**Background**

Switchgear and transformer installers end heavy copper cables on flat bolted pads and busbars. They need a two-hole, long-barrel compression lug for 400 kcmil cable. It is crimped on once and may later be unbolted and bolted again.

**Goals**

- Carry the cable's full 380 A at 60 Hz without any part of the lug passing 90 °C.
- Carry a 22 kA fault for one second, starting at 90 °C and staying below 250 °C.
- Hold the cable against a 2.9 kN proof pull along its axis for one minute. The lug may bend but not break.
- Take four crimps in a row, each using 11.6 mm of length, all on fully inserted cable.
- Shed dripping water and condensation.

**Constraints**

- Conductor: ASTM B8 class B, 37 strands, 203 mm², 18.5 mm across.
- Crimp tool: die index 76, for a 23.8 mm outside diameter.
- Pad: NEMA CC 1, two 14.3 mm holes at 44.45 mm centres, for 1/2 in bolts tightened to 54 N m on washers 27 mm across.
- The pad or bar may run on under the cable, so nothing may stand below the contact face.
- At most 175 mm long and 40 mm wide. The equipment provides insulation and clearances at 600 V.
- The installer supports the cable close to the lug.
- To be tested to UL 486A-486B.
- 50,000 a year, from a tube-working shop. Its presses have no side slides, and wherever they flatten a section the run-out is fixed at 1.2 times the section's starting width.

The designer's answer:

**What the cable, the die and the pad already fix**

The crimp die wants 23.8 mm outside and the conductor is 18.5 mm across. A 19.0 mm bore gives the strands 0.5 mm of clearance on diameter and leaves a 2.4 mm wall. The metal around the cable is then π × 21.4 × 2.4 = 161 mm².

The fault current tests that section hardest. Copper heated from 90 to 250 °C in one second carries about 143 A/mm², so 22 kA needs 154 mm². Aluminium carries about 94 A/mm² and would need 234 mm², which does not fit between this bore and this die. The lug is copper.

At 380 A the wall carries 380 / 161 = 2.4 A/mm².

**One tube, or a block with a hole in it**

A forged or cast lug could have any shape of pad, but its barrel would need boring. A 19 mm bore 54 mm deep removes 15,300 mm³, or 137 g of copper chips from a part that weighs 225 g finished. Its pad would need machining too.

A tube brazed to a flat bar avoids the boring. It puts a joint in the current path and adds a brazing operation to each of 50,000 lugs.

A single length of seamless tube already has the bore and the outside diameter. One end stays round as the barrel, and the other is pressed flat as the tongue. I choose that, in annealed ETP copper, because the walls must fold flat on themselves at both edges without cracking. The price of soft copper is a yield of only about 70 MPa, which returns in the bending check.

**Keeping the barrel off the busbar**

Flattening the tube about its own axis would put the load in line. It would also leave the barrel 11.9 − 2.4 = 9.5 mm below the contact face, and a bar that runs on under the cable would foul it.

So the tube is pressed to one side. The tongue's underside is level with the barrel's lowest line, and nothing stands below it. The cable now pulls 9.5 mm above the middle of the tongue, and the tongue has to bend for that.

**A tongue sized by two washers**

Two walls pressed together make the tongue 4.8 mm thick. Its width is at most half the tube's mean circumference plus one wall: π × 21.4 / 2 + 2.4 = 36.0 mm. That is inside the 40 mm limit, so the edges need no trimming.

The first hole is 14.3 mm from the end, which keeps a 27 mm washer 0.8 mm inside the edge. The second is 44.45 mm further on, and its washer reaches 72.3 mm from the end. The tongue is 76.2 mm long, and the rounding of the crease starts 1.5 mm before that, at 74.7 mm. The washer therefore sits on flat metal with 2.4 mm to spare.

Each bolt pulls about 54 N m / (0.2 × 12.7 mm) = 21 kN. The washer bears on the ring between 27 mm and the 15.5 mm rounded edge of the hole, 384 mm². That is 55 MPa, below the 70 MPa yield. On lubricated threads the 0.2 can drop to 0.15, which gives 74 MPa and dents the copper, so the instructions must call for dry threads.

**A barrel long enough for four crimps**

Four crimps take 4 × 11.6 = 46.4 mm. With 4 mm left free at the mouth, they end 50.4 mm in. The barrel is 54 mm long and fully round for 52.5 mm, so the last crimp stays 2.1 mm clear of the shoulder.

Beyond the shoulder the bore narrows to a closed wedge. The strands stop there, about 54 mm in, so all four crimps have cable under them. I leave out a sight hole, which would let water in. The installer marks the insulation to see that the cable is home.

The mouth has a 1 mm chamfer inside to gather the strands and a 0.3 mm one outside. A land of 1.1 mm remains between them.

**A straight ramp between round and flat**

A short domed shoulder would make a more compact lug. It needs a mandrel held in the barrel by a side slide, and this shop's presses have none. The fixed run-out gives a straight ramp of 1.2 × 23.8 = 28.6 mm instead, with crease and shoulder rounded for 1.5 mm to each side.

The length becomes 76.2 + 28.6 + 54 = 158.8 mm. Taking the extra length out of the tongue or barrel would cost washer room or a crimp. The 175 mm limit allows the ramp, so both keep their lengths.

**Press, pierce, tumble, plate**

- **Cut and flatten.** Annealed tube is cut to length and pressed flat to one side.
- **Pierce.** Both holes are punched after flattening, so the two layers line up. The punch enters from the top and draws that edge in to a radius of about 0.6 mm. Its burr is left on the contact face and must come off in tumbling. The web at the tongue's end is 14.3 − 7.15 = 7.2 mm, only 1.5 thicknesses, so first pieces are checked for a bulged end.
- **Chamfer and tumble.** The mouth is countersunk, then all edges are tumbled.
- **Tin.** About 8 µm of tin protects the contact surfaces and takes under 0.02 mm from the bore. The bore is blind, so lugs must drain mouth down. They need a thorough rinse, because acid can stay between the pressed layers.

**Fitting it on site**

The lug is one piece, so the factory joins nothing and no bought parts go with it. The installer:

1. strips the end of the cable and pushes it home;
2. turns the tongue to face the pad;
3. crimps from the tongue toward the mouth;
4. tightens both bolts in turn, with dry threads.

Two bolts also stop the lug turning on its pad.

**Check against the brief**

- **380 A below 90 °C: to be tested.** If the full current ran the whole length, the resistance would be 0.022 × 0.159 / 161 = 22 µΩ, or 3.1 W. Contact losses come on top.
- **22 kA for one second: to be tested.** The barrel has 161 mm² against the 154 needed. Flattening adds no copper, so beside a hole there is 161 − 14.3 × 4.8 = 92 mm², good for about 13 kA. The pad must already have taken the other 9 kA at the inner hole. That share has to be worked out before release; if it is smaller, the tongue needs more copper there.
- **2.9 kN pull: to be tested.** Direct tension beside a hole is 2,900 / 92 = 32 MPa. At the crease, the 9.5 mm offset gives at least 2,900 × 9.5 / 138 + 17 = 216 MPa, far over yield. The tongue will bend, as the brief allows. The grip of the crimp and the bent crease both need the test.
- **Four crimps: met,** with 2.1 mm to spare.
- **Shedding water: to be tested.** There is no opening on top of the barrel or ramp, but the tongue's layers are pressed together and not sealed, and the mouth has no cover. Before release, water must be dripped on a crimped lug held mouth up, where it can run in along the cable, to see whether any stays inside. If it does, the mouth needs a seal that adds nothing below the contact face.
- **Conductor, die and pad: met.** Bore 19.0 mm, outside 23.8 mm, holes 14.3 mm at 44.45 mm.
- **Unbolting and bolting again: not shown.** Soft copper creeps under the washers at 90 °C. The clamp force that remains must be worked out, then tested with repeated tightening.
- **Nothing below the contact face: met,** provided the burrs are removed. The barrel's underside is 11.9 − 23.8 / 2 = 0 mm from the face. A shrink sleeve would add its own thickness there, so the barrel stays bare and the equipment provides the insulation.
- **Size: met.** 158.8 mm long and 36.0 mm wide.
- **UL 486A-486B: to be tested.**
- **50,000 a year: to be tested.** That is 200 each working day, and the line has not been timed.

Two weak spots remain. The long ramp costs length and copper that the connection itself does not need. The soft tongue is also weak in bending: a load at the mouth, square to the pad, acts 86.5 mm from the edge of the inner washer, so yield starts at 70 × 138 / 86.5 = 112 N at most, and sooner if the two layers slip on each other. The cable support in the brief is therefore essential.

design.py (build123d, millimetres) builds the pieces and their assembly, and ends with product, the parts list, where each made piece names the folder of its shop programs. Its other words: bodies: what moves as one, the first standing still; order: each copy with the way it comes from, and how far; stands: false if it is held, hung or bolted down; mounted: what a wall, door or bench holds; yearly: how many are made in a year; spec: the ratings, loads, sizes and flows of such a product; tools: tool points with their payload.

FILE: design.py
"""Two-hole long-barrel compression lug for 400 kcmil cable: one tinned copper tube, pressed flat at one end."""
import math

from build123d import *


# Seamless tube, 15/16 in
TUBE_D = 23.8
WALL = 2.4
AXIS_Z = TUBE_D / 2

# Barrel, for four crimps with die 76
BARREL_L = 54
BORE_D = TUBE_D - 2 * WALL  # takes the ASTM B8 class B conductor, 18.5 across
ENTRY_CHAMFER = 1  # gathers the strands at the mouth
RIM_CHAMFER = 0.3

# Tongue: its contact face is level with the underside of the barrel
TONGUE_L = 76.2
TONGUE_T = 2 * WALL  # two walls pressed face to face and not sealed, drawn as one solid
TONGUE_W = math.pi * (TUBE_D - WALL) / 2 + WALL
EDGE_R = 0.6

# NEMA CC 1 two-hole pad, for 1/2 in bolts
HOLE_D = 14.3
HOLE_PITCH = 44.45
HOLE_FROM_END = 14.3
HOLE_X = (HOLE_FROM_END, HOLE_FROM_END + HOLE_PITCH)
ROLL_OVER_R = 0.6  # the edge that the punch draws in as it enters
SEAM_R = 0.1  # the line in each hole where the two walls meet

# Transition, from the crease up a straight ramp and over the shoulder to the barrel
TRANSITION_L = 1.2 * TUBE_D
BARREL_X = TONGUE_L + TRANSITION_L
LENGTH = BARREL_X + BARREL_L
BLEND = 1.5  # crease and shoulder are rounded this far to each side
EASE = BLEND / TRANSITION_L
LAND_ANGLE = 2  # each of the tongue's four flats narrows to an arc of twice this on the barrel
# Rows: x, and the share of the way from flat to round
CREASE = [(TONGUE_L - BLEND, 0), (TONGUE_L, EASE / 4), (TONGUE_L + BLEND, EASE)]
SHOULDER = [(BARREL_X - BLEND, 1 - EASE), (BARREL_X, 1 - EASE / 4), (BARREL_X + BLEND, 1)]
WEDGE_X = TONGUE_L + 0.8  # the bore runs out in a wedge that stops the strands
WEDGE_TIP = 0.2  # gap at which the walls close there


def section(x, share, flat, d):
    """The outline at x, a share of the way from a flat (width, height, corner radius) to a circle of d."""
    width, height, radius = (a + (b - a) * share for a, b in zip(flat, (d, d, d / 2)))
    land = share * LAND_ANGLE
    corners = [Pos(y * (width / 2 - radius), z * (height / 2 - radius))
               * Edge.make_circle(radius, Plane.XY, angle + land, angle + 90 - land)
               for y, z, angle in ((1, 1, 0), (-1, 1, 90), (-1, -1, 180), (1, -1, 270))]
    sides = [Edge.make_line(a @ 1, b @ 0) if share < 1 else Edge.make_tangent_arc(a @ 1, a % 1, b @ 0)
             for a, b in zip(corners, corners[1:] + corners[:1])]
    return Plane.YZ.offset(x) * Pos(0, AXIS_Z - (d - height) / 2) * Face(Wire(corners + sides))


def outside(x, share):
    return section(x, share, (TONGUE_W, TONGUE_T, EDGE_R), TUBE_D)


def inside(x, share):
    return section(x, share, (TONGUE_W - 2 * WALL, WEDGE_TIP, WEDGE_TIP / 4), BORE_D)


def make_lug():
    with BuildPart() as lug:
        # Tongue
        extrude(outside(0, 0), TONGUE_L - BLEND)
        # Crease, ramp and shoulder
        for rows in (CREASE, [CREASE[-1], SHOULDER[0]], SHOULDER):
            loft([outside(*row) for row in rows])
        # Barrel
        extrude(outside(*SHOULDER[-1]), BARREL_L - BLEND)
        # Bore and strand stop
        extrude(inside(*SHOULDER[-1]), BARREL_L - BLEND, mode=Mode.SUBTRACT)
        for rows in (SHOULDER, [(WEDGE_X, 0), SHOULDER[0]]):
            loft([inside(*row) for row in rows], mode=Mode.SUBTRACT)
        chamfer(lug.faces().sort_by(Axis.X)[-1].inner_wires()[0].edges(), ENTRY_CHAMFER)
        chamfer(lug.faces().sort_by(Axis.X)[-1].outer_wire().edges(), RIM_CHAMFER)
        # Punched bolt holes
        with Locations(*[(x, 0, WALL) for x in HOLE_X]):
            Hole(HOLE_D / 2)
            fillet(lug.edges(Select.LAST).group_by(Axis.Z)[-1], ROLL_OVER_R)
            Torus(HOLE_D / 2, SEAM_R, mode=Mode.SUBTRACT)
    return lug.part


if __name__ == "__main__":
    assembly = Compound(children=[
        Location((0, 0, 0)) * make_lug(),  # Lug-1
    ])

product = {
    "name": "Two-hole long-barrel compression lug, 400 kcmil",
    "yearly": 50000,
    "pieces": {"Lug": {"folder": "lug", "material": "copper ETP", "finish": "tin"}},  # annealed C11000 tube
    "bodies": {"lug": ["Lug-1"]},
    "order": [{"put": ["Lug-1"]}],
    "stands": False,
    "mounted": ["Lug-1"],  # by the tongue alone, with the installer's two bolts, on washers 27 mm across
    "spec": {
        "size": [round(LENGTH, 1), round(TONGUE_W, 1), TUBE_D],
        "grams": 225,
        "mates": [["Lug-1", "NEMA lug 2"], ["Lug-1", "barrel 400 kcmil"]],
        "swap": {"pull": [0, 0, 1], "grip": "Lug-1", "release": "two 1/2 in bolts", "live": False, "tools": True},
        "volts": 600, "amps": 380, "hz": 60, "ka": 22, "watts_lost": 3,  # amps are the cable's at 90 C; ka is an estimate for 1 s
        "loads": [{"on": "Lug-1", "newtons": 2900, "way": [1, 0, 0], "at": [LENGTH, 0, AXIS_Z]}],  # the crimp's one-minute proof pull, which may bend the tongue
    },
}
